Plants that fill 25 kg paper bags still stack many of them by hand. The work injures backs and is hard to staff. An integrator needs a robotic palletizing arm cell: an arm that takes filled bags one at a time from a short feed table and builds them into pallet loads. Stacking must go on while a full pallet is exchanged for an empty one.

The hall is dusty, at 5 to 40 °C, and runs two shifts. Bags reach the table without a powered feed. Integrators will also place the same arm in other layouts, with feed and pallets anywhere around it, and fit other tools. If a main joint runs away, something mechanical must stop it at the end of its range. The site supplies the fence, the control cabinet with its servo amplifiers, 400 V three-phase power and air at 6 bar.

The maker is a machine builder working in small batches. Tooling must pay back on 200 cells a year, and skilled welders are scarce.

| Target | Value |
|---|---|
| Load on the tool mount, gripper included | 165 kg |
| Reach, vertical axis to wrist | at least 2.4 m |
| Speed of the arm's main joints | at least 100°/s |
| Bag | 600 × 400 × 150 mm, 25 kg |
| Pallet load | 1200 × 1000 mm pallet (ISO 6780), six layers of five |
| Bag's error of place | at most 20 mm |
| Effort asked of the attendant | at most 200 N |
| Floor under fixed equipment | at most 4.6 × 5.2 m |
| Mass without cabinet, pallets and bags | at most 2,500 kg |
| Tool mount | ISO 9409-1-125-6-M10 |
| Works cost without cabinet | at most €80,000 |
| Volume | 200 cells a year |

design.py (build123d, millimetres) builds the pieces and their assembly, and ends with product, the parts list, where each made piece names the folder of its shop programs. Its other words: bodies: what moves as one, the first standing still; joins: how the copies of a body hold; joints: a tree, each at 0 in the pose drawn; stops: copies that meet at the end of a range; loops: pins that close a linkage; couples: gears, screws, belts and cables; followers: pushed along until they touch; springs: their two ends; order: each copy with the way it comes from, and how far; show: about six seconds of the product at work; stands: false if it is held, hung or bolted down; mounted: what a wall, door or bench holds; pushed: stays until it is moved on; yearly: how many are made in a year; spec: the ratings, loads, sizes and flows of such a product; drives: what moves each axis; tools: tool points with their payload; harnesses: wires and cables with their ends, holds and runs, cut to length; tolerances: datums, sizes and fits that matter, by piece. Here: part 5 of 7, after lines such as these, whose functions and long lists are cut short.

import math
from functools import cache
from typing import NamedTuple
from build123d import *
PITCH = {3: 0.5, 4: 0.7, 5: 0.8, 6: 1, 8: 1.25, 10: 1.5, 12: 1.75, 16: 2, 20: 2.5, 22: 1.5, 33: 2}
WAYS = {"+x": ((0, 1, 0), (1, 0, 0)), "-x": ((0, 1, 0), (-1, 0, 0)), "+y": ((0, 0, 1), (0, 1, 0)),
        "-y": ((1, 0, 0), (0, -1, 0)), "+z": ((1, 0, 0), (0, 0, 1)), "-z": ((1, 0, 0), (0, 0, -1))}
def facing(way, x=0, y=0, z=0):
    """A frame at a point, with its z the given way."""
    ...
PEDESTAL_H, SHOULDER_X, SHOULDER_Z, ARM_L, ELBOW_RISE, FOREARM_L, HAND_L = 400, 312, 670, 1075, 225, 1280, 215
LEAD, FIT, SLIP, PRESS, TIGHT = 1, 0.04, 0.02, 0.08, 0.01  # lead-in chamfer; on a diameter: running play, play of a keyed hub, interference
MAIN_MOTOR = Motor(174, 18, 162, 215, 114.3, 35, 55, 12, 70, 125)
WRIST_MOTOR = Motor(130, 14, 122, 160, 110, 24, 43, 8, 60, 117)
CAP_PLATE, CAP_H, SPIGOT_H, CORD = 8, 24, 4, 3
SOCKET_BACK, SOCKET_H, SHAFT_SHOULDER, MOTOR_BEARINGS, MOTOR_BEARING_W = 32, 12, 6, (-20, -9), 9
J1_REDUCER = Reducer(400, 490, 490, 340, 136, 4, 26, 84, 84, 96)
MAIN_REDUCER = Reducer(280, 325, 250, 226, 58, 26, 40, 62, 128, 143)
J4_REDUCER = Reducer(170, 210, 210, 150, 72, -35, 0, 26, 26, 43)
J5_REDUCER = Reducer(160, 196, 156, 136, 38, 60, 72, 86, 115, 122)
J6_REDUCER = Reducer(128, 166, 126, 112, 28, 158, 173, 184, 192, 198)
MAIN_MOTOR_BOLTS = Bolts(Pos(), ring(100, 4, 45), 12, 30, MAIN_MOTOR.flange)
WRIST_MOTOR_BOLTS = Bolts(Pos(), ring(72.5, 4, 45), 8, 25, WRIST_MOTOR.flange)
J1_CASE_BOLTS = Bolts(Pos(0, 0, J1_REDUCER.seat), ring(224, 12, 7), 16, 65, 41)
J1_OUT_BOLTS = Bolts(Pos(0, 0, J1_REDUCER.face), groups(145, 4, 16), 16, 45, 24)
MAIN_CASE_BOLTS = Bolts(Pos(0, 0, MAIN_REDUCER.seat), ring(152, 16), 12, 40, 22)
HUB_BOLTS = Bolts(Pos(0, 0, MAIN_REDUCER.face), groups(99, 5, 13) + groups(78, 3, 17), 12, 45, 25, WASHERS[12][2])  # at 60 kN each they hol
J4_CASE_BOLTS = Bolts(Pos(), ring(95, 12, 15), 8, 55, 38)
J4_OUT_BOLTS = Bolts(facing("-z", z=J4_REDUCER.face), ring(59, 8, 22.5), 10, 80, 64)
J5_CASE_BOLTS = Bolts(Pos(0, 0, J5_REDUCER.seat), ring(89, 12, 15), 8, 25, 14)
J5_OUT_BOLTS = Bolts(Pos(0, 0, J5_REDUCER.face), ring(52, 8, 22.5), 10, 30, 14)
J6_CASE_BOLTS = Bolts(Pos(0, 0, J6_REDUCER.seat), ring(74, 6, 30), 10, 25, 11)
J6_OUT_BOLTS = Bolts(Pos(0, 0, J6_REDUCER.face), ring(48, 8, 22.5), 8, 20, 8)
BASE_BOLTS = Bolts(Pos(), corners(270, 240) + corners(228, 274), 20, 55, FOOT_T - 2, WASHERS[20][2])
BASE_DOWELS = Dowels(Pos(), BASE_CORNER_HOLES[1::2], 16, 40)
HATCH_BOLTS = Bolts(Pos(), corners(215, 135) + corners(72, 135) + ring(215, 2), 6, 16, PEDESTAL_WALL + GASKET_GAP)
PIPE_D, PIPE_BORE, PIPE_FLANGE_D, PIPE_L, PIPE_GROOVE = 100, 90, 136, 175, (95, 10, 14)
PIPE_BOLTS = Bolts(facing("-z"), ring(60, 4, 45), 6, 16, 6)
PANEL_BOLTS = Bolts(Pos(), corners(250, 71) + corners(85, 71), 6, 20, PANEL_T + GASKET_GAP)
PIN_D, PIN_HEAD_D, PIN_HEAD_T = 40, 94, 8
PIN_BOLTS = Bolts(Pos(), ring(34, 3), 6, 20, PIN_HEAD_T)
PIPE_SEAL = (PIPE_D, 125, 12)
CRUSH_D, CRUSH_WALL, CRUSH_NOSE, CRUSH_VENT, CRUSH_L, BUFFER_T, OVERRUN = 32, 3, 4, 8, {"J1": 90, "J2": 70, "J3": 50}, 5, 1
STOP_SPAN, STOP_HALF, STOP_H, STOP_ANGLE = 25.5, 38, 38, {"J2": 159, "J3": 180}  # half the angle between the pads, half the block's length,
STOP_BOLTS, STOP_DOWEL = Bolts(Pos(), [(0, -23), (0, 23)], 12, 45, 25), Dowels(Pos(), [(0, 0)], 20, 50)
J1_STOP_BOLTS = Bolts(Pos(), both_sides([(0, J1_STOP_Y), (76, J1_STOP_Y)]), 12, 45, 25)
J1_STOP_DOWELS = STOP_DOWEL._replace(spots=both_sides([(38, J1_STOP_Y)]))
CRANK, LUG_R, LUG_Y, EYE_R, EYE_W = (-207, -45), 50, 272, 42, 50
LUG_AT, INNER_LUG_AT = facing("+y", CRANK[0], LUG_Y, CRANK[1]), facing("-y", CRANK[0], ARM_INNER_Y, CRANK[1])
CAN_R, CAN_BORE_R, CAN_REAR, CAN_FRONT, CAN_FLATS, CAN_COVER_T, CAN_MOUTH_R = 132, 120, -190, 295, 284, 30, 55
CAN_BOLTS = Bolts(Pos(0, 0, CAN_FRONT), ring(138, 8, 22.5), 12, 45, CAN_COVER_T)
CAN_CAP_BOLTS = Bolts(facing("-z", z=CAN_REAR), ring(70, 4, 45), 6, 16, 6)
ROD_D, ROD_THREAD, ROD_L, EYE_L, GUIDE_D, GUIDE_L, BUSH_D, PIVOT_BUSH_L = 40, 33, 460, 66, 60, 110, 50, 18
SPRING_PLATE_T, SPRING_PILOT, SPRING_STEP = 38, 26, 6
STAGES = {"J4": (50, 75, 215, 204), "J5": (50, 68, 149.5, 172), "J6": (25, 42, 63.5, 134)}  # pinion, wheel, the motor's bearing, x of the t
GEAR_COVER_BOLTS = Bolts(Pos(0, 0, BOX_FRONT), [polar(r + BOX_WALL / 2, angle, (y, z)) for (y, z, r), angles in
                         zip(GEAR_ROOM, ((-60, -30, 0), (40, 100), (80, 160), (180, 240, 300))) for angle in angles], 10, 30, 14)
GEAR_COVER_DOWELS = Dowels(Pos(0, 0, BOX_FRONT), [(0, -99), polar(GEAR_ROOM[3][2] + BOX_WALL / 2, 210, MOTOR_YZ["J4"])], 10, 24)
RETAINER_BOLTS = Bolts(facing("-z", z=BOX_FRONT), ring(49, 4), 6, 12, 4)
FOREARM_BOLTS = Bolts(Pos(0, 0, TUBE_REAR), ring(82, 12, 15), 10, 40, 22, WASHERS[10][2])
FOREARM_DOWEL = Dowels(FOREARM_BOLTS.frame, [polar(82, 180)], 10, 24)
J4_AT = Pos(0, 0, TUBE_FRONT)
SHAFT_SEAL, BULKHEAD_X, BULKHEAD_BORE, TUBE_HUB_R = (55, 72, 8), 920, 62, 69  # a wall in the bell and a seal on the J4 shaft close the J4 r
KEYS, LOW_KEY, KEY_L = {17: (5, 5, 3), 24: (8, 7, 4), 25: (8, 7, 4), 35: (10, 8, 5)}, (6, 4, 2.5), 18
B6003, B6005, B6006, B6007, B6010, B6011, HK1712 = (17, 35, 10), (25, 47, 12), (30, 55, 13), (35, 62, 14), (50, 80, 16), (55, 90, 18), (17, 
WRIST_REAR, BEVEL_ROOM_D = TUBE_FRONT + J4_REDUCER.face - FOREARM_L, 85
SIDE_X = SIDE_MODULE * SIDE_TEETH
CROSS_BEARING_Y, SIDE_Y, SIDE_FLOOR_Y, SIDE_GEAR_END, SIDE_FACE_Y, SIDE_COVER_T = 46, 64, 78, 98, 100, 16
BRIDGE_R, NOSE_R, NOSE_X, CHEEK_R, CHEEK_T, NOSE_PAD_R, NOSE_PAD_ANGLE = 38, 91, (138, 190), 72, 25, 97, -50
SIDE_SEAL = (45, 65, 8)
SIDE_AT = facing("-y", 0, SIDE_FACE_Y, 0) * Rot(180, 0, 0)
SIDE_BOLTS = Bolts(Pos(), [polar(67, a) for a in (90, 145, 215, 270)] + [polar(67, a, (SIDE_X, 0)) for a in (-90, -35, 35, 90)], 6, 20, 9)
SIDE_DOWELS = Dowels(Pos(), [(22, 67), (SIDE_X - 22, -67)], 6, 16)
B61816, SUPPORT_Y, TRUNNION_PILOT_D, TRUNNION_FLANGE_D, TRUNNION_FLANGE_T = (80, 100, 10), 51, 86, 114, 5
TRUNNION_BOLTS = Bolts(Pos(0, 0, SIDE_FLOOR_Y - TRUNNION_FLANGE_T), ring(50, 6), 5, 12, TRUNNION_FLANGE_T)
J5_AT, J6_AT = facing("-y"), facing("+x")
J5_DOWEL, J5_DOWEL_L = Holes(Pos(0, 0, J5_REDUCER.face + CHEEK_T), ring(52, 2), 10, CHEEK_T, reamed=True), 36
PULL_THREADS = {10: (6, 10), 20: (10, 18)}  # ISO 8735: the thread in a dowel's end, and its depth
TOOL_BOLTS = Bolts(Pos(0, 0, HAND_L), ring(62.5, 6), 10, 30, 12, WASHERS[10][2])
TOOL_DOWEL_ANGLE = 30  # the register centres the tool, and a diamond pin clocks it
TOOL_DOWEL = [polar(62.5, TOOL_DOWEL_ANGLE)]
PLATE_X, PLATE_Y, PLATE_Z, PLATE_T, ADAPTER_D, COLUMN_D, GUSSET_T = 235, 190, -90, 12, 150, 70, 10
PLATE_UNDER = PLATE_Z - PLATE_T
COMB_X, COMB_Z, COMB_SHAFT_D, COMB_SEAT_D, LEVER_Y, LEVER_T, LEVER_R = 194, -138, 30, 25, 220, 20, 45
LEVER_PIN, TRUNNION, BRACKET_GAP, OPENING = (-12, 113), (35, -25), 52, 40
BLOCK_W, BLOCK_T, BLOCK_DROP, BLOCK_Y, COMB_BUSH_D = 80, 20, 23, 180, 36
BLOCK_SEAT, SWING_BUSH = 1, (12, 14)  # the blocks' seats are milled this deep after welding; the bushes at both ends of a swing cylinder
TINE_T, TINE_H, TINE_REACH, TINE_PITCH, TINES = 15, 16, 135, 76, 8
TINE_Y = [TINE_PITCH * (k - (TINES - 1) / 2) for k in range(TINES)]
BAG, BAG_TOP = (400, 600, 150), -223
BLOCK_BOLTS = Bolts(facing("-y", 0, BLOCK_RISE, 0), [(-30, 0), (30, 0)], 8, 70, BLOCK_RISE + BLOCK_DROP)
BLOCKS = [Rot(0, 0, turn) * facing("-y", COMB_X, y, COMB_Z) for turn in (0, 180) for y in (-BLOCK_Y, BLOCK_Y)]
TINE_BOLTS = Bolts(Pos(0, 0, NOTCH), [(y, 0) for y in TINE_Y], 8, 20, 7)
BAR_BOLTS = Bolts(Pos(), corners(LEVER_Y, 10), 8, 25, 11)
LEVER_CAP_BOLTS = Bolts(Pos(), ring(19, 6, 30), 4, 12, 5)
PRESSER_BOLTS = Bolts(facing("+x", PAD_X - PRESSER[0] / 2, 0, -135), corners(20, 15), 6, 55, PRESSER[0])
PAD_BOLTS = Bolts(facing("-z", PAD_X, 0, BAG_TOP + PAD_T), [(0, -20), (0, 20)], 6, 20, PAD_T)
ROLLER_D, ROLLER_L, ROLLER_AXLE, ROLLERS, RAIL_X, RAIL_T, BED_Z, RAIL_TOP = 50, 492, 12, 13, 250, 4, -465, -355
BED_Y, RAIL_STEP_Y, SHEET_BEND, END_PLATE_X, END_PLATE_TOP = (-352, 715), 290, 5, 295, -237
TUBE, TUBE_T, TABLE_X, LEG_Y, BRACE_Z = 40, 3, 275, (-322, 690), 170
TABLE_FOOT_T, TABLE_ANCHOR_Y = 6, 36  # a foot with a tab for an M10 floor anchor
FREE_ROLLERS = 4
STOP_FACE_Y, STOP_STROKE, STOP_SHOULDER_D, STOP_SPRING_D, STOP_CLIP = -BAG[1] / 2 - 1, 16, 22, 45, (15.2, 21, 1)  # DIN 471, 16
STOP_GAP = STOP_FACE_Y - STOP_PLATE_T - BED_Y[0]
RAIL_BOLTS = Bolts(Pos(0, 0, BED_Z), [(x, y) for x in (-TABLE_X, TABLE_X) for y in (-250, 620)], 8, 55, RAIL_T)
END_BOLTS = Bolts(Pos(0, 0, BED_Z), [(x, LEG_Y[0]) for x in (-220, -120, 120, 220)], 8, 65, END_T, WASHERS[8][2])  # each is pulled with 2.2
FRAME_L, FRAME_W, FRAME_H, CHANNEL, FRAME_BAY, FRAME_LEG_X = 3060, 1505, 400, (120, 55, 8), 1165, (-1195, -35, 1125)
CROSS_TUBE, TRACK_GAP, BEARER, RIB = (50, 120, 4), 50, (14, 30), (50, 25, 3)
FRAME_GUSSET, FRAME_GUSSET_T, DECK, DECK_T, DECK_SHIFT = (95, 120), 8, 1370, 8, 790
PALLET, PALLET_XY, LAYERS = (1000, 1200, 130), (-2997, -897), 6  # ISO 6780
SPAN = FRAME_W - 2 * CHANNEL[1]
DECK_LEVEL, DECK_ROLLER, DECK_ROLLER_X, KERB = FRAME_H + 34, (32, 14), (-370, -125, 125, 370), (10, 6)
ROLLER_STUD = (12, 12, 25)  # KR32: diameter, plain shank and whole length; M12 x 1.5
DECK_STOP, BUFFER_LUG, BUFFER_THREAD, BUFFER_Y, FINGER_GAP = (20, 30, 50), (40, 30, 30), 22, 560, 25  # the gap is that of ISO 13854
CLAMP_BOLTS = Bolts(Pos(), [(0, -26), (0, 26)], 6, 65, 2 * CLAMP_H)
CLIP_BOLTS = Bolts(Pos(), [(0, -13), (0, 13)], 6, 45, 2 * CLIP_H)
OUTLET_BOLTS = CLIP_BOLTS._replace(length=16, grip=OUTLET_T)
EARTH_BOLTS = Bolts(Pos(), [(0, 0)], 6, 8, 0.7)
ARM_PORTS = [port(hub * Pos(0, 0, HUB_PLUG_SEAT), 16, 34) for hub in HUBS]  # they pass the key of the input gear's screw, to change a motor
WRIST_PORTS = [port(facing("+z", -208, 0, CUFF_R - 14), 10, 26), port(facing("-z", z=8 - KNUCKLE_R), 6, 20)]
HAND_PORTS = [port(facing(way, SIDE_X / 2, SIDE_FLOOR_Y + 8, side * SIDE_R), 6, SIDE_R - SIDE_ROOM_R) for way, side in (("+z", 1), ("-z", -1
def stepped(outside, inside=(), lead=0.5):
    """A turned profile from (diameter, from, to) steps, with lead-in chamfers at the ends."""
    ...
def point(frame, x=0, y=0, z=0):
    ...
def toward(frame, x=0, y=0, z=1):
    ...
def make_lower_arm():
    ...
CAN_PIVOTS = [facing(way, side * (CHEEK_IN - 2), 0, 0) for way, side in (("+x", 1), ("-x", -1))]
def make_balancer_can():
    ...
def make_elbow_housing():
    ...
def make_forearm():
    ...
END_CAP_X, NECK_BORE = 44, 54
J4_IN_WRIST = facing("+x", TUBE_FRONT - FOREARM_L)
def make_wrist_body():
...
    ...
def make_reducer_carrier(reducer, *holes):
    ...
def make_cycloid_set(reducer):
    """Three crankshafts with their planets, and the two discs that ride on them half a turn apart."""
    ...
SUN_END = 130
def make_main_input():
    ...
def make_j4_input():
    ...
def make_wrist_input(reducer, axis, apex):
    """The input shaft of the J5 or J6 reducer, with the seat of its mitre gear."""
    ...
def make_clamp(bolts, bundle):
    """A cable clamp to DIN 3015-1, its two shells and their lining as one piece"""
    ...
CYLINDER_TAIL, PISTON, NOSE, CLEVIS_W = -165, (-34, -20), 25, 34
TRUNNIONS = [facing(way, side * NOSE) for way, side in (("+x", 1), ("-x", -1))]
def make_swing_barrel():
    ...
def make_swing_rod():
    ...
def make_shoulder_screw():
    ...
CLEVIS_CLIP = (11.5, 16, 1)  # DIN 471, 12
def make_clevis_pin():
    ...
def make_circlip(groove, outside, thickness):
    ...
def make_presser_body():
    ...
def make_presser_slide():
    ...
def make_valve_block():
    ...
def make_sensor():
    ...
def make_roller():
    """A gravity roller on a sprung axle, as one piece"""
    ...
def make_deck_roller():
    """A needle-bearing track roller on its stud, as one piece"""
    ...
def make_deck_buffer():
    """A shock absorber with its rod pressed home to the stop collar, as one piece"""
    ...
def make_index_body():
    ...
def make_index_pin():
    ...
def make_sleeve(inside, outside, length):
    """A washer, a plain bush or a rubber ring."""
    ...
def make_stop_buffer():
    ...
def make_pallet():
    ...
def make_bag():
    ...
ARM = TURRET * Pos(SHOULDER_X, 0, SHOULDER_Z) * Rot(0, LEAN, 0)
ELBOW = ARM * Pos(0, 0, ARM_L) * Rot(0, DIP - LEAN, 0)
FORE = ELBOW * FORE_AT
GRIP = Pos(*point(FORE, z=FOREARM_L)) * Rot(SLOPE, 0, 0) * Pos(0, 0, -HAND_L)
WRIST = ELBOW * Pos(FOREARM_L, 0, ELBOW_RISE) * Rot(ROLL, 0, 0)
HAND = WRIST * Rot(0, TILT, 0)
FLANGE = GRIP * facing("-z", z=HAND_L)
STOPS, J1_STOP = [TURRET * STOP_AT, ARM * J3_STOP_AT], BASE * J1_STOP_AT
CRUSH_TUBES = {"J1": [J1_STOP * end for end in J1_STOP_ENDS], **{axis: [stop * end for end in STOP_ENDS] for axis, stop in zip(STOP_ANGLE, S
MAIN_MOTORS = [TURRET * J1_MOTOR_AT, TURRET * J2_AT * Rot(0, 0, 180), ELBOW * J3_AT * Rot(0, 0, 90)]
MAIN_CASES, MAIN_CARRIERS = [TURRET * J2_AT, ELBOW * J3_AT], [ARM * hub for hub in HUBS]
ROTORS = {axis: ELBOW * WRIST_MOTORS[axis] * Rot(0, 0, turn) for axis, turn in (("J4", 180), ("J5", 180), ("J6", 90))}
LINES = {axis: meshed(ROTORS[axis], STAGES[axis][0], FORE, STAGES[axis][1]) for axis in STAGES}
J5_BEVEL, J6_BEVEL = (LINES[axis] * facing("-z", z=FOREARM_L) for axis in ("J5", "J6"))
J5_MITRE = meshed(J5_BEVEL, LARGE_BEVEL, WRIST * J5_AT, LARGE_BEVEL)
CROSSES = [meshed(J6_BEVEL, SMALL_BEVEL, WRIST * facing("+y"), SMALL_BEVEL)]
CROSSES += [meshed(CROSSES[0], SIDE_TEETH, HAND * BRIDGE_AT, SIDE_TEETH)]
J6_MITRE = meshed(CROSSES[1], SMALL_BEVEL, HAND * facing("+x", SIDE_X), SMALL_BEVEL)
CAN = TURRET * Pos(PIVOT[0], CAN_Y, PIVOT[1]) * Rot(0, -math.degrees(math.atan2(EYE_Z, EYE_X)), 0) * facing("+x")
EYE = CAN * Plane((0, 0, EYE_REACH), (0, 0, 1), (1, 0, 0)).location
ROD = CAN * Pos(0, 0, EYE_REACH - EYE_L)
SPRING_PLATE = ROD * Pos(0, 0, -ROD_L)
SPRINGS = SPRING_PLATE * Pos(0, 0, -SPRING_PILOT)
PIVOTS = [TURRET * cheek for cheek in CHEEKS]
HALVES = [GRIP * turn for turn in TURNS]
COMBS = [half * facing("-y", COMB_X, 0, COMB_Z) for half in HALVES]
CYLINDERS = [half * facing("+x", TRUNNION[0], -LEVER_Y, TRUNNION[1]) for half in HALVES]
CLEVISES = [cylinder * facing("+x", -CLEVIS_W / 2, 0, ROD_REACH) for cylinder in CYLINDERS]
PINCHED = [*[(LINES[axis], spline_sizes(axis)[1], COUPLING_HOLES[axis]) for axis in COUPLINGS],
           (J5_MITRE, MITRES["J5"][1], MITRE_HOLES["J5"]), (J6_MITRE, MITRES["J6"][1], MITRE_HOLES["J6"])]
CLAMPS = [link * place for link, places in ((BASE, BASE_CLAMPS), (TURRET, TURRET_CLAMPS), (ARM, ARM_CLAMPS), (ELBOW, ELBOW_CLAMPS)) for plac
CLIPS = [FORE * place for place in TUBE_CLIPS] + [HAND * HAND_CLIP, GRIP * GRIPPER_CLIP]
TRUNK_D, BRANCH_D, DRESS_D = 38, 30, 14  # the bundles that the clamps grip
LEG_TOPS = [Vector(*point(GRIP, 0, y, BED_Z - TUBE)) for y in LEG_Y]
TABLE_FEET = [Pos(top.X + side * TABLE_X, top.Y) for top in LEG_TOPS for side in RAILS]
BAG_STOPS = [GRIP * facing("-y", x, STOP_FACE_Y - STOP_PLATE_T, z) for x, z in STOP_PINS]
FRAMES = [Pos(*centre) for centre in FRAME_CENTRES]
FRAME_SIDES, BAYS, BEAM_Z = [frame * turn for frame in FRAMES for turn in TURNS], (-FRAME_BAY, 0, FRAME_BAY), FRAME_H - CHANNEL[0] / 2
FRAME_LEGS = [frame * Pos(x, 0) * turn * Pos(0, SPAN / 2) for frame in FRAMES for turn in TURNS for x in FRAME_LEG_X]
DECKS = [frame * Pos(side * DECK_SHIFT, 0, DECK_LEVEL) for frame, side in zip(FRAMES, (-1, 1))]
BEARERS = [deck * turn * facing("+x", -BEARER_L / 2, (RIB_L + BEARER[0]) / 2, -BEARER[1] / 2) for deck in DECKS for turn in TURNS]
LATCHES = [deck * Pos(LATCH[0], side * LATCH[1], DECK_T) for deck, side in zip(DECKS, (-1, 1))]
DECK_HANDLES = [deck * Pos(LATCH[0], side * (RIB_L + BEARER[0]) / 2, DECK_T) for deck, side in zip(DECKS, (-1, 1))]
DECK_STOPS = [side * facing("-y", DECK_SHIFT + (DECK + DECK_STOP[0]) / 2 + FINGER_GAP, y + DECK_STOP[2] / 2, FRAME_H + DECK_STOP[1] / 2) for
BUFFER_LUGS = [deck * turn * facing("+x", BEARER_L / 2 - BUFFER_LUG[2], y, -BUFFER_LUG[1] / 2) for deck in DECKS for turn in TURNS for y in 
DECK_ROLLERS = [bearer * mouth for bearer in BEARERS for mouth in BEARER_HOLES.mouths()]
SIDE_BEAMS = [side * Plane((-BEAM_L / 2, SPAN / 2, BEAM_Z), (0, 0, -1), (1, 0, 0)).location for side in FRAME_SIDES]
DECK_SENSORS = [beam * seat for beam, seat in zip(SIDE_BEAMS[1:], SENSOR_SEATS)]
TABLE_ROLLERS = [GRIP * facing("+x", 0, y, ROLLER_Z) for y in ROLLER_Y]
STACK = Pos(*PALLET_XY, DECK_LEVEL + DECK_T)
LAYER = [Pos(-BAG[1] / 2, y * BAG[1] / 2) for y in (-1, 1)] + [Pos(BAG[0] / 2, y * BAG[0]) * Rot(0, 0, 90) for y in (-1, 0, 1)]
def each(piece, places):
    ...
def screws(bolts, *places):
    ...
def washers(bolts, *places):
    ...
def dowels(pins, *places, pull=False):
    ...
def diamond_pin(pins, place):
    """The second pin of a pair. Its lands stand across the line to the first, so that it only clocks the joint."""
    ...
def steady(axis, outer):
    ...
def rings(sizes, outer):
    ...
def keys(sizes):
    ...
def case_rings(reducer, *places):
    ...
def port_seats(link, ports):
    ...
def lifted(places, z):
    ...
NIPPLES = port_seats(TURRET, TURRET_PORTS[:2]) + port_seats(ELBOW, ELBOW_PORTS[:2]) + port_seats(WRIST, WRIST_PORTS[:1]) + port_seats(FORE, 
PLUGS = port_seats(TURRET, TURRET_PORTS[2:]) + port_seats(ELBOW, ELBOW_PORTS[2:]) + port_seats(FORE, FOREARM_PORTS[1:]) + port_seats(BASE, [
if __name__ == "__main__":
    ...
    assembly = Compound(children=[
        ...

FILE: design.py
        *each(make_o_ring(MAIN_MOTOR.o_ring), lifted(MAIN_MOTORS, -0.4 * CORD)),  # Main motor O-ring
        *screws(MAIN_MOTOR_BOLTS, *[motor * facing("-z") for motor in MAIN_MOTORS]),  # Main motor screw
        *each(make_reducer_case(MAIN_REDUCER, MAIN_CASE_BOLTS.clear()), MAIN_CASES),  # Main reducer case
        *each(make_reducer_carrier(MAIN_REDUCER, HUB_BOLTS.taps()), MAIN_CARRIERS),  # Main reducer carrier
        *each(make_cycloid_set(MAIN_REDUCER), MAIN_CARRIERS),  # Main reducer discs
        *each(make_main_input(), MAIN_MOTORS[1:]),  # Main reducer input
        *each(make_screw(12, 100), lifted(MAIN_MOTORS[1:], SUN_END)),  # Input gear screw
        *case_rings(MAIN_REDUCER, *MAIN_CASES),  # Main reducer O-ring
        *screws(MAIN_CASE_BOLTS, *MAIN_CASES),  # Main case screw
        STOPS[0] * make_j2_stop(),  # J2 stop-1
        STOPS[1] * make_j2_stop(),  # J3 stop-1
        *screws(STOP_BOLTS, *STOPS),  # Stop screw
        *dowels(STOP_DOWEL, *STOPS, pull=True),  # Stop dowel
        *each(make_j2_crush_tube(), CRUSH_TUBES["J2"]),  # J2 crush tube
        *each(make_j3_crush_tube(), CRUSH_TUBES["J3"]),  # J3 crush tube
        *each(make_stop_buffer(), [nose for axis in STOP_ANGLE for nose in lifted(CRUSH_TUBES[axis], CRUSH_L[axis])]),  # Stop buffer
        ARM * make_lower_arm(),  # Lower arm-1
        *screws(HUB_BOLTS, *MAIN_CARRIERS),  # Hub screw
        *washers(HUB_BOLTS, *MAIN_CARRIERS),  # Hub washer
        CAN * make_balancer_can(),  # Balancer can-1
        CAN * make_balancer_cover(),  # Balancer cover-1
        *screws(CAN_BOLTS, CAN),  # Balancer screw
        CAN * CAN_CAP_BOLTS.frame * make_balancer_cap(),  # Balancer cap-1
        *each(make_countersunk_screw(6, CAN_CAP_BOLTS.length), CAN_CAP_BOLTS.heads(CAN)),  # Cap screw
        CAN * Pos(0, 0, CAN_FRONT + CAN_COVER_T) * make_rod_guide(),  # Rod guide-1
        *each(make_pivot_bush(), lifted([CAN * pivot for pivot in CAN_PIVOTS], -PIVOT_BUSH_L)),  # Pivot bush
        ROD * make_balancer_rod(),  # Balancer rod-1
        EYE * make_rod_eye(),  # Rod eye-1
        EYE * Pos(0, 0, -EYE_W / 2) * make_eye_bush(),  # Eye bush-1
        SPRING_PLATE * make_spring_plate(),  # Spring plate-1
        SPRING_PLATE * Pos(0, 0, -SPRING_PLATE_T - NUT_H) * make_nut(ROD_THREAD, 50, NUT_H),  # Rod nut-1
        SPRINGS * make_outer_spring(),  # Outer spring-1
        SPRINGS * Pos(0, 0, SPRING_STEP) * make_middle_spring(),  # Middle spring-1
        SPRINGS * Pos(0, 0, 2 * SPRING_STEP) * make_inner_spring(),  # Inner spring-1
        *each(make_pivot_pin(), PIVOTS),  # Pivot pin
        ARM * LUG_AT * make_rod_pin(),  # Rod pin-1
        *each(make_countersunk_screw(), PIN_BOLTS.heads(*PIVOTS, ARM * LUG_AT)),  # Pin screw
        *each(hex_fitting(12, 3, [(10, -7, 1)], [(6, 1.5, 3)]), lifted([*PIVOTS, ARM * LUG_AT], PIN_HEAD_T)),  # Pin nipple
        ELBOW * make_elbow_housing(),  # Elbow housing-1
        *each(make_motor_stator(WRIST_MOTOR, WRIST_MOTOR_BOLTS), ROTORS.values()),  # Wrist motor stator
        *each(make_motor_rotor(WRIST_MOTOR), ROTORS.values()),  # Wrist motor rotor
        *each(make_motor_bearing(WRIST_MOTOR), [motor * Pos(0, 0, z) for motor in ROTORS.values() for z in MOTOR_BEARINGS]),  # Wrist motor bearing
        *each(make_motor_brake(WRIST_MOTOR), ROTORS.values()),  # Wrist motor brake
        *each(make_motor_encoder(WRIST_MOTOR), ROTORS.values()),  # Wrist motor encoder
        *each(make_o_ring(WRIST_MOTOR.o_ring), lifted(ROTORS.values(), -0.4 * CORD)),  # Wrist motor O-ring
        *screws(WRIST_MOTOR_BOLTS, *[motor * facing("-z") for motor in ROTORS.values()]),  # Wrist motor screw
        ROTORS["J4"] * make_j4_pinion(),  # J4 pinion-1
        ROTORS["J5"] * make_j5_pinion(),  # J5 pinion-1
        ROTORS["J6"] * make_j6_pinion(),  # J6 pinion-1
        *each(make_wrist_end_washer(), lifted(ROTORS.values(), WRIST_MOTOR.shaft + 1)),  # Wrist end washer
        *each(make_screw(8, 20), lifted(ROTORS.values(), WRIST_MOTOR.shaft + 5)),  # Pinion screw

        LINES["J4"] * make_j4_wheel(),  # J4 wheel-1
        LINES["J5"] * make_j5_wheel(),  # J5 wheel-1
        LINES["J6"] * make_j6_wheel(),  # J6 wheel-1
        LINES["J4"] * make_j4_shaft(),  # J4 shaft-1
        LINES["J5"] * make_j5_shaft(),  # J5 shaft-1
        LINES["J6"] * make_j6_shaft(),  # J6 shaft-1
        LINES["J5"] * make_j5_coupling(),  # J5 coupling-1
        LINES["J6"] * make_j6_coupling(),  # J6 coupling-1
        steady("J5", False),  # J5 steady bearing inner-1
        steady("J5", True),  # J5 steady bearing outer-1
        steady("J6", False),  # J6 steady bearing inner-1
        steady("J6", True),  # J6 steady bearing outer-1
        FORE * facing("-z", z=WHEEL_END["J5"]) * make_circlip(*WHEEL_CLIPS["J4"]),  # J4 wheel circlip-1
        FORE * facing("-z", z=WHEEL_END["J6"]) * make_circlip(*WHEEL_CLIPS["J5"]),  # J5 wheel circlip-1
        *keys(LOW_KEY),  # Low key
        *keys(KEYS[17]),  # Small key
        *keys(KEYS[25]),  # Large key
        *each(make_set_screw(), [frame * facing("-x", -d / 2 - SET_SCREW_L, 0, hole.frame.position.Z) for frame, d, hole in PINCHED]),  # Set screw
        *rings(B6010, False),  # J4 shaft bearing inner
        *rings(B6010, True),  # J4 shaft bearing outer
        *rings(B6006, False),  # J5 shaft bearing inner
        *rings(B6006, True),  # J5 shaft bearing outer
        *rings(B6003, False),  # J6 shaft bearing inner
        *rings(B6003, True),  # J6 shaft bearing outer
        *rings(HK1712, False),  # Needle cage
        *rings(HK1712, True),  # Needle cup
        *rings(B6007, False)[:3],  # Bevel bearing inner
        *rings(B6007, True)[:3],  # Bevel bearing outer
        *rings(B6007, False)[3:],  # Knuckle bearing inner
        *rings(B6007, True)[3:],  # Knuckle bearing outer
        *rings(B6005, False),  # Side bearing inner
        *rings(B6005, True),  # Side bearing outer
        FORE * make_gear_cover(),  # Gear cover-1
        *screws(GEAR_COVER_BOLTS, FORE),  # Gear cover screw
        diamond_pin(GEAR_COVER_DOWELS, FORE),  # Gear cover diamond pin-1
        *dowels(GEAR_COVER_DOWELS, FORE)[:1],  # Gear cover dowel
        *dowels(FOREARM_DOWEL, FORE),  # Gear cover dowel
        FORE * RETAINER_BOLTS.frame * make_bearing_retainer(),  # Bearing retainer-1
        *screws(RETAINER_BOLTS, FORE),  # Retainer screw
        FORE * make_forearm(),  # Forearm-1
        *screws(FOREARM_BOLTS, FORE),  # Forearm screw
        *washers(FOREARM_BOLTS, FORE),  # Forearm washer
        FORE * Pos(0, 0, BULKHEAD_X - SHAFT_SEAL[2] - LEAD) * make_lip_seal(SEAL_LAND[0], *SHAFT_SEAL[1:]),  # Shaft lip seal-1
        FORE * J4_AT * make_reducer_case(J4_REDUCER, J4_CASE_BOLTS.clear()),  # J4 reducer case-1
        WRIST * J4_IN_WRIST * make_reducer_carrier(J4_REDUCER, J4_OUT_BOLTS.clear(sunk=14)),  # J4 reducer carrier-1
        LINES["J4"] * J4_AT * make_j4_input(),  # J4 reducer input-1
        *case_rings(J4_REDUCER, FORE * J4_AT),  # J4 O-ring
        FORE * J4_AT * make_j4_seal_ring(),  # J4 seal ring-1
        FORE * J4_AT * facing("-z", z=J4_REDUCER.flange_end + J4_SEAL[2]) * make_lip_seal(*J4_SEAL),  # J4 lip seal-1
        *screws(J4_CASE_BOLTS, FORE * J4_AT),  # J4 case screw
        *screws(J4_OUT_BOLTS, WRIST * J4_IN_WRIST),  # J4 carrier screw
        WRIST * make_wrist_body(),  # Wrist body-1
        WRIST * J6_AT * Pos(0, 0, END_CAP_X) * turned(stepped([(BEVEL_ROOM_D, 0, 8)], [(BEVEL_ROOM_D - 6, 0, 5), (0, 5, 8)])),  # Wrist end cap-1
        J5_BEVEL * make_j5_bevel_shaft(),  # J5 bevel shaft-1
        J5_BEVEL * Pos(0, 0, CIRCLIP_Z) * make_circlip(*CIRCLIP),  # Circlip-1
        J6_BEVEL * make_j6_bevel_shaft(),  # J6 bevel shaft-1
        J5_MITRE * make_j5_mitre_gear(),  # J5 mitre gear-1
        WRIST * J5_AT * make_reducer_case(J5_REDUCER, J5_CASE_BOLTS.clear()),  # J5 reducer case-1
        HAND * J5_AT * make_reducer_carrier(J5_REDUCER, J5_OUT_BOLTS.taps(), J5_DOWEL._replace(depth=J5_DOWEL_L + 2)),  # J5 reducer carrier-1
        J5_MITRE * make_wrist_input(J5_REDUCER, "J5", 0),  # J5 reducer input-1
        *case_rings(J5_REDUCER, WRIST * J5_AT),  # J5 O-ring
        *screws(J5_CASE_BOLTS, WRIST * J5_AT),  # J5 case screw
        *screws(J5_OUT_BOLTS, HAND * J5_AT),  # J5 carrier screw
        HAND * J5_AT * J5_DOWEL.mouths()[0] * Pos(0, 0, -J5_DOWEL_L) * make_pull_dowel(J5_DOWEL.d, J5_DOWEL_L),  # J5 dowel-1
        HAND * J5_AT * facing("-z", *J5_DOWEL.spots[1], J5_REDUCER.face) * make_diamond_pin(J5_DOWEL.d, CHEEK_T, J5_DOWEL_L - CHEEK_T, True),  # J5 diamond pin-1
        HAND * make_tilting_housing(),  # Tilting housing-1
        HAND * facing("+y") * make_side_trunnion(),  # Side trunnion-1
        *each(make_countersunk_screw(TRUNNION_BOLTS.size, TRUNNION_BOLTS.length), TRUNNION_BOLTS.heads(HAND * facing("+y"))),  # Side trunnion screw
        *rings(B61816, False),  # Support bearing inner
        *rings(B61816, True),  # Support bearing outer
        HAND * facing("+y", y=SIDE_Y) * make_lip_seal(*SIDE_SEAL),  # Side lip seal-1
        *each(make_cross_shaft(), CROSSES),  # Cross shaft
        *each(make_side_gear(), CROSSES),  # Side gear
        HAND * SIDE_AT * make_side_cover(),  # Side cover-1
        *screws(SIDE_BOLTS, HAND * SIDE_AT),  # Side cover screw
        *dowels(SIDE_DOWELS, HAND * SIDE_AT)[:1],  # Side cover dowel
        diamond_pin(SIDE_DOWELS, HAND * SIDE_AT),  # Side cover diamond pin-1
        J6_MITRE * make_j6_mitre_gear(),  # J6 mitre gear-1
        HAND * J6_AT * make_reducer_case(J6_REDUCER, J6_CASE_BOLTS.clear()),  # J6 reducer case-1
        FLANGE * make_reducer_carrier(J6_REDUCER, J6_OUT_BOLTS.taps()),  # J6 reducer carrier-1
        J6_MITRE * Pos(0, 0, -SIDE_X) * make_wrist_input(J6_REDUCER, "J6", SIDE_X),  # J6 reducer input-1
        *case_rings(J6_REDUCER, HAND * J6_AT),  # J6 O-ring
        *screws(J6_CASE_BOLTS, HAND * J6_AT),  # J6 case screw
        FLANGE * make_tool_flange(),  # Tool flange-1
        *screws(J6_OUT_BOLTS, FLANGE),  # J6 carrier screw
        *each(hex_fitting(11, 5, [(10, -8, 1), (5, 1, 9), (6.5, 9, 13)]), NIPPLES),  # Grease nipple
        *each(make_screw(12, 16), PLUGS),  # Grease plug
        *each(make_screw(16, 20), port_seats(ARM, ARM_PORTS)),  # Hub plug
        *each(make_screw(6, 8), port_seats(WRIST, WRIST_PORTS[1:]) + port_seats(HAND, HAND_PORTS)),  # Wrist grease plug
        FLANGE * Pos(*TOOL_DOWEL[0], HAND_L) * Rot(0, 0, TOOL_DOWEL_ANGLE) * make_diamond_pin(10, 14, 10),  # Tool dowel-1
        GRIP * make_gripper_adapter(),  # Gripper adapter-1
        *screws(TOOL_BOLTS, FLANGE),  # Tool screw
        *washers(TOOL_BOLTS, FLANGE),  # Tool washer
        GRIP * Pos(0, 0, PLATE_Z) * make_gripper_column(),  # Gripper column-1
        *each(make_gripper_gusset(), [half * facing("+x", -GUSSET_T / 2, 0, PLATE_Z) for half in HALVES]),  # Gripper gusset
        GRIP * Pos(0, 0, PLATE_UNDER) * make_gripper_plate(),  # Gripper plate-1
        *each(make_cylinder_bracket(), [half * facing("-y", y=y - LEVER_Y) for half in HALVES for y in (-BRACKET_GAP / 2, BRACKET_GAP / 2 + BRACKET_T)]),  # Cylinder bracket
        *each(make_presser_hanger(), [half * HANGER_AT for half in HALVES]),  # Presser hanger
        *each(make_bearing_block(), [GRIP * block for block in BLOCKS]),  # Bearing block
        *screws(BLOCK_BOLTS, *[GRIP * block for block in BLOCKS]),  # Block screw
        *each(make_comb_bush(), [comb * facing(way, z=z) for comb in COMBS for way, z in (("+z", BLOCK_Y), ("-z", -BLOCK_Y))]),  # Comb bush
        *each(make_comb_shaft(), COMBS),  # Comb shaft
        *each(make_long_lever(), lifted(COMBS, LEVER_Y)),  # Long lever
        *each(make_short_lever(), lifted(COMBS, -LEVER_Y)),  # Short lever
        *each(make_lever_cap(), [comb * end for comb in COMBS for end in COMB_ENDS]),  # Lever cap
        *each(make_screw(10, 25), lifted([comb * end for comb in COMBS for end in COMB_ENDS], 5)),  # Lever screw
        *each(make_countersunk_screw(LEVER_CAP_BOLTS.size, LEVER_CAP_BOLTS.length), LEVER_CAP_BOLTS.heads(*[comb * end for comb in COMBS for end in COMB_ENDS])),  # Lever cap screw
        *each(make_comb_bar(), [comb * BAR_AT for comb in COMBS]),  # Comb bar
        *screws(BAR_BOLTS, *[comb * BAR_AT for comb in COMBS]),  # Bar screw
        *each(make_tine(), [comb * Pos(0, 0, -y - TINE_T / 2) for comb in COMBS for y in TINE_Y]),  # Tine
        *screws(TINE_BOLTS, *[comb * BAR_AT for comb in COMBS]),  # Tine screw
        *each(make_swing_barrel(), CYLINDERS),  # Swing cylinder barrel
        *each(make_swing_rod(), CYLINDERS),  # Swing cylinder rod
        *each(make_shoulder_screw(), [cylinder * side for cylinder in CYLINDERS for side in TRUNNIONS]),  # Trunnion screw
        *each(make_sleeve(*SWING_BUSH, BRACKET_T), lifted([cylinder * side for cylinder in CYLINDERS for side in TRUNNIONS], BRACKET_GAP / 2 - NOSE)),  # Bracket bush
        *each(make_sleeve(*SWING_BUSH, LEVER_T), lifted(CLEVISES, (CLEVIS_W - LEVER_T) / 2)),  # Lever bush
        *each(make_clevis_pin(), CLEVISES),  # Clevis pin
        *each(make_circlip(*CLEVIS_CLIP), lifted(CLEVISES, CLEVIS_W + 0.1)),  # Clevis circlip
        *each(make_presser_body(), HALVES),  # Presser cylinder body
        *each(make_presser_slide(), HALVES),  # Presser cylinder slide
        *screws(PRESSER_BOLTS, *HALVES),  # Presser screw
        *each(make_presser_bar(), [half * PAD_AT for half in HALVES]),  # Presser bar
        *each(make_countersunk_screw(), PAD_BOLTS.heads(*HALVES)),  # Presser bar screw
        GRIP * VALVE_AT * make_valve_block(),  # Valve block-1
        GRIP * SENSOR_AT * make_sensor(),  # Bag sensor-1
        *screws(VALVE_BOLTS, GRIP * VALVE_AT),  # Valve screw
        *screws(SENSOR_BOLTS, GRIP * SENSOR_AT),  # Valve screw
        *each(make_clamp(CLAMP_BOLTS, TRUNK_D), CLAMPS[:2]),  # Trunk clamp
        *each(make_clamp(CLAMP_BOLTS, BRANCH_D), CLAMPS[2:]),  # Branch clamp
        *screws(CLAMP_BOLTS, *CLAMPS),  # Clamp screw
        *each(make_clamp(CLIP_BOLTS, DRESS_D), CLIPS),  # Hose clamp
        *screws(CLIP_BOLTS, *CLIPS),  # Hose clamp screw
        *each(make_table_foot(), TABLE_FEET),  # Table foot
        *each(make_short_leg(), lifted(TABLE_FEET[:2], TABLE_FOOT_T)),  # Short leg
        *each(make_long_leg(), lifted(TABLE_FEET[2:], TABLE_FOOT_T)),  # Long leg
        *each(make_table_stringer(), [GRIP * Pos(side * TABLE_X, BED_Y[0], BED_Z - TUBE / 2) * Rot(-90, 0, 0) for side in RAILS]),  # Table stringer
        *each(make_table_rung(), [*[facing("+x", top.X - RUNG_L / 2, top.Y, BRACE_Z) for top in LEG_TOPS], GRIP * facing("+x", -RUNG_L / 2, LEG_Y[1], BED_Z - TUBE / 2)]),  # Table rung
        GRIP * facing("+x", -RUNG_L / 2, LEG_Y[0], BED_Z - TUBE / 2) * make_end_rung(),  # End rung-1
        facing("+y", LEG_TOPS[0].X, LEG_TOPS[0].Y + TUBE / 2, BRACE_Z) * make_table_brace(),  # Table brace-1
        *each(make_table_sleeve(), [GRIP * Pos(*spot, BED_Z - TUBE) for spot in RAIL_BOLTS.spots + END_BOLTS.spots]),  # Table sleeve
        GRIP * RAILS[-1] * make_left_rail(),  # Left rail-1
        GRIP * RAILS[1] * make_right_rail(),  # Right rail-1
        *each(make_roller(), TABLE_ROLLERS[:FREE_ROLLERS]),  # Roller
        *each(make_roller(), TABLE_ROLLERS[FREE_ROLLERS:]),  # Brake roller
        GRIP * END_AT * make_end_plate(),  # End plate-1
        GRIP * facing("-y", y=STOP_FACE_Y) * make_stop_plate(),  # Stop plate-1
        *each(make_stop_pin(), BAG_STOPS),  # Stop pin
        *each(make_sleeve(STOP_SHOULDER_D + 2, STOP_SPRING_D, STOP_GAP), BAG_STOPS),  # Stop spring
        *each(make_circlip(*STOP_CLIP), lifted(BAG_STOPS, STOP_GROOVE[1])),  # Stop circlip
        *screws(RAIL_BOLTS, GRIP),  # Table screw
        *screws(END_BOLTS, GRIP),  # End screw
        *washers(END_BOLTS, GRIP),  # End washer
        *each(make_lock_nut(), [GRIP * facing("-z", *spot, BED_Z - TUBE) for spot in RAIL_BOLTS.spots + END_BOLTS.spots]),  # Table nut
        *each(make_frame_side(), SIDE_BEAMS),  # Frame side
        *each(make_frame_end(), [side * facing("+y", BEAM_L / 2, -SPAN / 2, BEAM_Z) for side in FRAME_SIDES]),  # Frame end
        *each(make_frame_cross(), [frame * facing("-y", x, SPAN / 2, BEAM_Z) for frame in FRAMES for x in BAYS]),  # Frame cross
        *each(make_frame_track(), [side * facing("+x", x + CROSS_TUBE[0] / 2, TRACK_Y, BEAM_Z) for side in FRAME_SIDES for x in BAYS[:2]]),  # Frame track
        *each(make_frame_leg(), FRAME_LEGS),  # Frame leg
        *each(make_frame_gusset(), [leg * Pos(0, FRAME_GUSSET_T / 2, FRAME_LEG_H) * turn * facing("-y", CHANNEL[0] / 2, FRAME_GUSSET_T / 2) for leg in FRAME_LEGS for turn in TURNS]),  # Frame gusset
        *each(make_frame_foot(), FRAME_LEGS),  # Frame foot
        *each(make_track_kerb(), [side * facing("+x", -KERB_L / 2, KERB_Y, FRAME_H + KERB[1] / 2) for side in FRAME_SIDES]),  # Track kerb
        *each(make_deck_stop(), DECK_STOPS),  # Deck stop
        *each(make_sensor(), DECK_SENSORS),  # Deck sensor
        *screws(SENSOR_BOLTS, *DECK_SENSORS),  # Deck sensor screw
        *each(make_buffer_lug(), BUFFER_LUGS),  # Buffer lug
        *each(make_deck_buffer(), lifted(BUFFER_LUGS, BUFFER_LUG[2])),  # Deck buffer
        *each(make_deck(), [DECKS[0] * facing("-z", z=DECK_T), DECKS[1]]),  # Deck
        *each(make_deck_bearer(), BEARERS),  # Deck bearer
        *each(make_deck_roller(), DECK_ROLLERS),  # Deck roller
        *each(make_nut(ROLLER_STUD[0], 18, 10.8), [roller * facing("-z", z=-BEARER[0]) for roller in DECK_ROLLERS]),  # Deck roller nut
        *each(make_index_body(), LATCHES),  # Index bolt body
        *each(make_index_pin(), LATCHES),  # Index bolt pin
        *each(make_deck_rib(), [deck * facing("-y", x, RIB_L / 2, -RIB[1] / 2) for deck in DECKS for x in RIB_X]),  # Deck rib
        *each(make_deck_handle(), DECK_HANDLES),  # Deck handle
        STACK * make_pallet(),  # Pallet-1
        *each(make_bag(), [STACK * Pos(0, 0, PALLET[2] + k * BAG[2]) * TURNS[(LAYERS - 1 - k) % 2] * spot for k in range(LAYERS) for spot in LAYER]),  # Bag
        GRIP * Pos(0, 0, BAG_TOP - BAG[2]) * make_bag(),  # Gripped bag-1
    ])


# ======== The product
def named(text):
    """Copies from a list such as "Base, Key 3, Hub screw 1-24"; a name alone is its first copy."""
    copies = []
    for item in text.split(", "):
        name, _, numbers = item.rpartition(" ")
        name, numbers = (name, numbers.split("-")) if numbers[0].isdigit() else (item, ["1"])
        copies += [f"{name}-{k}" for k in range(int(numbers[0]), int(numbers[-1]) + 1)]
    return copies


def made(names, material, finish, **words):
    return {name: {"folder": name.lower().replace(" ", "_"), "material": material, "finish": finish, **words} for name in names.split(", ")}


def threads(*patterns):
    return [{"male": False, "d": h.thread, "pitch": PITCH[h.thread], "from": point(mouth), "to": point(mouth, z=-h.thread_depth)} for h in patterns for mouth in h.mouths()]


def stud(size, start, end, male=True, fine=0):
    return {"male": male, "d": size, "pitch": fine or PITCH[size], "from": [0, 0, start], "to": [0, 0, end]}


def bought(name, finish, grams, tapped_holes=(), material="steel", **words):
    return {"bought": name, "finish": finish, "material": material, "grams": grams, "threads": list(tapped_holes), **words}


def hinge(name, on, moves, frame, travel=None, drawn=0):
    joint = {"name": name, "type": "hinge", "on": on, "moves": moves, "at": point(frame), "axis": toward(frame)}
    return joint | ({"range": [end - drawn for end in travel]} if travel else {})


def slide(name, on, moves, frame, travel, **words):
    return hinge(name, on, moves, frame, travel) | {"type": "slide", **words}


def join(how, first, second):
    """Joins two lists of copies pair by pair; a shorter list is shared out evenly."""
    first, second = named(first), named(second)
    count = max(len(first), len(second))
    return [[first[k * len(first) // count], second[k * len(second) // count], how] for k in range(count)]


def put(what, frame=Pos(), way=None, travel=120):
    step = {"put": [what] if what.startswith("@") else named(what)}
    return step | ({"from": toward(frame, *WAYS[way][1]), "travel": travel} if way else {})


def put_round(what, frame, *moves):
    return {"put": [what] if what.startswith("@") else named(what), "path": [toward(frame, *move) for move in moves]}


def one_by_one(name, frame, bolts, lift):
    """Washers and screws of a circle that are brought in sideways, under something wider."""
    parts = ["washer"] * bool(bolts.washer) + ["screw"]
    return [put_round(f"{name} {part} {k}", frame, (0, 0, lift), (5 * x, 5 * y, 0)) for k, (x, y) in enumerate(bolts.spots, 1) for part in parts]


def aside(name, *steps):
    return {"group": name, "steps": list(steps)}


def gears(follows, drive, ratio, between, **words):
    return {"follows": follows, "drive": drive, "ratio": ratio, "between": named(between), **words}


def first_stage(follows, drive, axis):
    small, large, _, _ = STAGES[axis]
    return gears(follows, drive, -large / small, f"{axis} pinion, {axis} wheel")


YELLOW, GREY, PALE, CREAM, DARK, ZINC, BLACK, BRIGHT = "#f0f00c paint", "#7d8890 paint", "#b9d0e4 paint", "#e9efd8 paint", "#2c2e2f paint", "zinc steel", "blackened steel", "steel"

IRON, MILD, GEAR_STEEL, C45, ALUMINIUM = "ductile iron", "mild steel S235", "case-hardening steel 16MnCr5", "steel C45", "aluminium 6061-T6"
RATIOS = {"J1": 33, "J2": 210, "J3": 210, "J4": 79, "J5": 79, "J6": 41}  # of the reducers alone
MAIN_SERVO = "AC servo motor 400 V 5.5 kW, 30 N m, 4000 rpm, with 90 V spring brake and absolute encoder"
WRIST_SERVO = "AC servo motor 400 V 2.5 kW, 12 N m, 4000 rpm, with 90 V spring brake and absolute encoder"
J1_UNIT, MAIN_UNIT = "hollow two-stage cycloidal reducer 33:1, 4900 N m, with main bearings", "two-stage cycloidal reducer 210:1, 4900 N m, with main bearings and input gear"
J4_UNIT, J5_UNIT, J6_UNIT = "hollow cycloidal reducer 79:1, 1100 N m, with main bearings", "cycloidal reducer 79:1, 1100 N m, with main bearings", "cycloidal reducer 41:1, 600 N m, with main bearings"
INDEX_UNIT = "spring index bolt M16 with a 10 pin, knob and rest position"
SWING_UNIT, PRESSER_UNIT = "round air cylinder, 40 bore, 6 bar, with trunnion nose, clevis and reed switch", "guided air cylinder, 32 bore, 40 stroke, 6 bar"
# Screws on the arm and gripper are of class 12.9. They, the set screws and the rod's eye go in with thread locker, the dowels with retaining compound
# The reducers' output faces, the gear cover, the side trunnion and the side cover have a bead of flange sealant that rings each screw, and plugs and nipples thread sealant; neither is drawn
SCREWS = {"Base screw": BASE_BOLTS, "Pipe screw": PIPE_BOLTS, "Panel screw": PANEL_BOLTS, "Socket screw": SOCKET_BOLTS, "Board screw": BOARD_BOLTS, "J1 carrier screw": J1_OUT_BOLTS,
          "J1 case screw": J1_CASE_BOLTS, "Centre gear screw": CENTRE_GEAR_BOLTS, "Main motor screw": MAIN_MOTOR_BOLTS, "Main case screw": MAIN_CASE_BOLTS, "Stop screw": STOP_BOLTS,
          "Hub screw": HUB_BOLTS, "Balancer screw": CAN_BOLTS, "Wrist motor screw": WRIST_MOTOR_BOLTS, "Gear cover screw": GEAR_COVER_BOLTS, "Forearm screw": FOREARM_BOLTS,
          "J4 case screw": J4_CASE_BOLTS, "J4 carrier screw": J4_OUT_BOLTS, "J5 case screw": J5_CASE_BOLTS, "J5 carrier screw": J5_OUT_BOLTS, "Side cover screw": SIDE_BOLTS,
          "J6 case screw": J6_CASE_BOLTS, "J6 carrier screw": J6_OUT_BOLTS, "Tool screw": TOOL_BOLTS, "Block screw": BLOCK_BOLTS, "Bar screw": BAR_BOLTS, "Tine screw": TINE_BOLTS,
          "Presser screw": PRESSER_BOLTS, "Valve screw": VALVE_BOLTS, "Clamp screw": CLAMP_BOLTS, "Hose clamp screw": CLIP_BOLTS, "Table screw": RAIL_BOLTS, "End screw": END_BOLTS,
          "Hatch screw": HATCH_BOLTS, "J1 stop screw": J1_STOP_BOLTS, "Retainer screw": RETAINER_BOLTS, "Outlet screw": OUTLET_BOLTS, "Deck sensor screw": SENSOR_BOLTS}
LONE_SCREWS = {"Earth screw": f"M6x{EARTH_BOLTS.length}", "J1 pinion screw": "M12x30", "Input gear screw": "M12x100", "Pinion screw": "M8x20", "Grease plug": "M12x16", "Hub plug": "M16x20", "Wrist grease plug": "M6x8", "Lever screw": "M10x25"}
# Grease passes through the open bevel bearings from room to room; the sealed ones keep it in.
BALL_BEARINGS = {"J1 pinion bearing": ("6011-2RS", 190), "J4 shaft bearing": ("6010-2RS", 130), "J5 shaft bearing": ("6006-2RS", 58), "J6 shaft bearing": ("6003-2RS", 20),
                 "Bevel bearing": ("6007", 76), "Knuckle bearing": ("6007-2RS", 76), "Side bearing": ("6005-2RS", 40), "Support bearing": ("61816-2RS", 75)}
O_RINGS = {"J1": J1_REDUCER.pilot_d - 5, "Main reducer": MAIN_REDUCER.pilot_d - 5, "J4": J4_REDUCER.pilot_d - 5, "J5": J5_REDUCER.pilot_d - 5, "J6": J6_REDUCER.pilot_d - 5,
           "Main motor": MAIN_MOTOR.o_ring, "Wrist motor": WRIST_MOTOR.o_ring, "Pipe": PIPE_GROOVE[0]}

pieces = {
    **made("Pedestal foot, Pedestal side, Pedestal front corner, Pedestal rear corner, Pedestal front, Pedestal rear, Pedestal top, Pedestal hatch", MILD, PALE),
    **made("Base", IRON, GREY), **made("Connector panel, J1 stop plate", MILD, GREY), **made("J1 stop", C45, GREY),
    **made("Turret, Lower arm, Balancer can, Elbow housing, Wrist body, Tilting housing", IRON, YELLOW), **made("Forearm", "aluminium A356", YELLOW),
    **made("Balancer cover, Balancer cap, J2 stop, Gear cover", MILD, YELLOW), **made("J3 stop", MILD, YELLOW, folder="j2_stop"),
    **made("Side cover", ALUMINIUM, YELLOW), **made("J4 seal ring", C45, YELLOW), **made("Bearing retainer", MILD, BRIGHT),
    **made("Centre gear, J1 pinion, J4 pinion, J5 pinion, J6 pinion, J4 wheel, J5 wheel, J6 wheel, J5 bevel shaft, J6 bevel shaft, J5 mitre gear, J6 mitre gear, Cross shaft, Side gear", GEAR_STEEL, BRIGHT),
    **made("Centre pipe, J4 shaft, J5 shaft, J6 shaft, J5 coupling, J6 coupling, Side trunnion, Main end washer, Wrist end washer", C45, BRIGHT),
    **made("Tool flange, Comb shaft, Lever cap", C45, ZINC), **made("Pivot pin, Rod pin", C45, BLACK),
    **made("Balancer rod", C45, "chrome", threads=[stud(ROD_THREAD, RELIEF[1], ROD_TIP), stud(ROD_THREAD, -ROD_L - ROD_TAIL, -ROD_L - RELIEF[1])]),
    **made("Rod eye", C45, YELLOW, threads=threads(EYE_HOLE)), **made("Spring plate", C45, BRIGHT, threads=threads(SPRING_PLATE_HOLE)),
    **made("Rod guide, Pivot bush, Eye bush, Comb bush", "phosphor bronze", "bronze"), **made("Outer spring, Middle spring, Inner spring", "spring steel 51CrV4", BLACK),
    **made("Encoder board", "FR4", "green plastic"),
    **made("Gripper adapter, Gripper column, Gripper gusset, Gripper plate, Cylinder bracket, Presser hanger, Bearing block", ALUMINIUM, CREAM),
    **made("Long lever, Short lever", ALUMINIUM, "#f0a428 paint"), **made("Comb bar, Presser bar", ALUMINIUM, "aluminium"), **made("Tine", ALUMINIUM, "#c01418 paint"),
    **made("Short leg, Long leg, Table stringer, Table rung, End rung, Table brace, Table sleeve, Table foot", MILD, "#615f58 paint"),
    **made("Left rail, Right rail, End plate, Stop plate, Stop pin", MILD, ZINC),
    **made("Frame side, Frame end, Frame cross, Frame track, Frame leg, Frame gusset, Frame foot, Track kerb, Deck stop, Deck, Deck bearer, Deck rib, Deck handle, Buffer lug", MILD, DARK),
    **made("J1 stop post, J1 crush tube", MILD, GREY), **made("J2 crush tube, J3 crush tube, Outlet bracket", MILD, YELLOW), **made("Panel gasket, Hatch gasket", "foam", "black rubber"),
    **{name: {"bought": f"ISO4762 M{bolts.size}x{bolts.length}", "finish": BLACK} for name, bolts in SCREWS.items()},
    **{name: {"bought": f"ISO4762 {size}", "finish": ZINC} for name, size in LONE_SCREWS.items()},
    "Cap screw": {"bought": "ISO10642 M6x16"}, "Pin screw": {"bought": "ISO10642 M6x20", "finish": BLACK}, "Presser bar screw": {"bought": "ISO10642 M6x20"},
    "Set screw": {"bought": f"ISO4026 M6x{SET_SCREW_L}"}, "Table nut": {"bought": "ISO7040 M8"},
    **{name: bought(f"hardened pull dowel ISO 8735 {d} x {length}, tapped M{PULL_THREADS[d][0]}, with air flat", BRIGHT, round(d * d * length / 180))
       for name, d, length in (("J5 dowel", J5_DOWEL.d, J5_DOWEL_L), ("Stop dowel", *STOP_DOWEL[2:]), ("J1 stop dowel", *J1_STOP_DOWELS[2:]))},
    **{name: {"bought": f"ISO2338 {pins.d}x{pins.length}"} for name, pins in (("Gear cover dowel", GEAR_COVER_DOWELS), ("Side cover dowel", SIDE_DOWELS))},
    **{name: bought(f"hardened diamond locating pin, head {d - DIAMOND_PLAY}, {shank} shank {d} m6, {length} long", BRIGHT, round(d * d * length / 200))
       for name, d, length, shank in (("Gear cover diamond pin", *GEAR_COVER_DOWELS[2:], "plain"), ("Side cover diamond pin", *SIDE_DOWELS[2:], "plain"),
                                      ("J5 diamond pin", J5_DOWEL.d, J5_DOWEL_L, "tapped"), ("Tool dowel", 10, 24, "plain"))},
    "Base dowel": bought(f"hardened dowel ISO 8734 {BASE_DOWELS.d} x {BASE_DOWELS.length}", BRIGHT, 63),
    "Base washer": {"bought": "ISO7089 M20", "finish": BLACK}, "End washer": {"bought": "ISO7089 M8"}, "Hub washer": bought("hardened washer ISO 7092 12, 300 HV", BLACK, 3),
    **{name: {"bought": f"ISO10642 M{bolts.size}x{bolts.length}"} for name, bolts in (("Side trunnion screw", TRUNNION_BOLTS), ("Lever cap screw", LEVER_CAP_BOLTS))},
    **{name: bought("hardened thick washer DIN 7349 10.5", BLACK, 12) for name in ("Forearm washer", "Tool washer")},
    "J1 stop pivot": bought("shoulder screw M20 with a 25 x 40 shoulder", BLACK, 330, [stud(20, 0, -22)]),
    **{name: bought("polyurethane buffer pad 32 x 5 with a nib, 90 Shore A", "black rubber", 5, material="TPU") for name in ("J1 buffer", "Stop buffer")},
    "Stop spring": bought("hollow rubber spring 45 x 24, 48 long free, 25 N/mm", "black rubber", 60, material="rubber NR"),
    "Deck buffer": bought("self-compensating shock absorber M22 x 1.5 with stop collar, 20 stroke, 70 J", BLACK, 220, [stud(BUFFER_THREAD, *BUFFER_BODY[::-1])]),
    "Deck roller": bought("sealed stud-type needle track roller KR32, M12 x 1.5", BLACK, 100, [stud(ROLLER_STUD[0], -ROLLER_STUD[1], -ROLLER_STUD[2], fine=1.5)]),
    "Deck roller nut": bought("hexagon nut ISO 8673 M12 x 1.5", ZINC, 15, [stud(ROLLER_STUD[0], 10.8, 0, False, 1.5)]),
    "Index bolt body": bought(INDEX_UNIT, BLACK, 45, [stud(16, 0, -36)]), "Index bolt pin": bought(INDEX_UNIT, BLACK, 55),
    **{name: bought(f"PTFE-lined wrapped bush ISO 3547 {inside} x {outside} x {length}", "bronze", round(inside * (outside - inside) * length / 80)) for name, inside, outside, length in (
        ("Bracket bush", *SWING_BUSH, BRACKET_T), ("Lever bush", *SWING_BUSH, LEVER_T))},
    **{f"{name} circlip": bought(f"circlip {size}", BLACK, grams, material="spring steel") for name, size, grams in (
        ("J1 pinion", "DIN 471 55 x 2", 11), ("J4 wheel", "DIN 472 55 x 2", 9), ("J5 wheel", "DIN 472 35 x 1.5", 4), ("Stop", "DIN 471 16 x 1", 0.7))},
    "Pin nipple": bought("flush grease nipple DIN 3405 A M10 x 1.5", BLACK, 5, [stud(10, 0, -7)]),
    "Clevis pin": bought("headed clevis pin 12 x 38, grooved", ZINC, 40), "Clevis circlip": bought("circlip DIN 471 12 x 1", BLACK, 0.5, material="spring steel"),
    **{f"{name} key": bought(f"parallel key DIN 6885 {w} x {h} x {KEY_L}", BRIGHT, w * h / 8) for name, (w, h, _) in (("Low", LOW_KEY), ("Small", KEYS[17]), ("Large", KEYS[25]))},
    "Circlip": bought("circlip DIN 471 35 x 1.5", BLACK, 4, material="spring steel"),
    "Earth lock washer": bought("serrated lock washer DIN 6798 A 6.4", ZINC, 0.35),
    "Rod nut": bought("thin hexagon nut ISO 8675 M33 x 2", BLACK, 175, [stud(ROD_THREAD, NUT_H, 0, False)]),
    "Trunnion screw": bought("trunnion screw M10 with a 12 x 12 shoulder", ZINC, 30, [stud(10, 0, -10)]),
    "Board spacer": bought("hexagon spacer M3 x 10, male and female", "brass", 2, [stud(3, 0, -5), stud(3, SPACER_H, 3, False)], "brass"),
    "Grease nipple": bought("grease nipple DIN 71412 A M10 x 1.5", ZINC, 9, [stud(10, 0, -8)]),
    **{f"{name} {half}": bought(f"ball bearing {number}", BRIGHT, grams) for name, (number, grams) in BALL_BEARINGS.items() for half in ("inner", "outer")},
    **{name: bought("drawn-cup needle bearing HK1712", BRIGHT, 6) for name in ("Needle cage", "Needle cup", "J6 steady bearing inner", "J6 steady bearing outer")},
    **{f"J5 steady bearing {half}": bought("needle bearing NK 32/20", BRIGHT, 34) for half in ("inner", "outer")},
    **{f"{name} O-ring": {"bought": f"ORING {size}x{CORD}", "material": "rubber NBR"} for name, size in O_RINGS.items()},
    **{f"{name} lip seal": bought("shaft seal DIN 3760 A {} x {} x {}".format(*size), "black rubber", grams, material="rubber NBR") for name, size, grams in (("J1", PIPE_SEAL, 70), ("J4", J4_SEAL, 80), ("Shaft", SHAFT_SEAL, 22), ("Side", SIDE_SEAL, 20))},
    "Wrist end cap": bought("sealing end cap 85 x 8", "black rubber", 60, material="rubber NBR"),
    "Main motor stator": bought(MAIN_SERVO, "#1b1b1e paint", 15100), "Main motor rotor": bought(MAIN_SERVO, BRIGHT, 5500, threads(rotor_tip(MAIN_MOTOR))),
    "Main motor brake": bought(MAIN_SERVO, ZINC, 3500), "Main motor encoder": bought(MAIN_SERVO, "#f01414 plastic", 500, material="PBT"),
    "Wrist motor stator": bought(WRIST_SERVO, "#1b1b1e paint", 9500), "Wrist motor rotor": bought(WRIST_SERVO, BRIGHT, 2700, threads(rotor_tip(WRIST_MOTOR))),
    "Wrist motor brake": bought(WRIST_SERVO, ZINC, 2100), "Wrist motor encoder": bought(WRIST_SERVO, "#f01414 plastic", 400, material="PBT"),
    "Main motor bearing": bought(MAIN_SERVO, BRIGHT, 200), "Wrist motor bearing": bought(WRIST_SERVO, BRIGHT, 150),
    "J1 reducer case": bought(J1_UNIT, BLACK, 45000), "J1 reducer carrier": bought(J1_UNIT, BRIGHT, 26000, threads(J1_OUT_BOLTS.taps())),
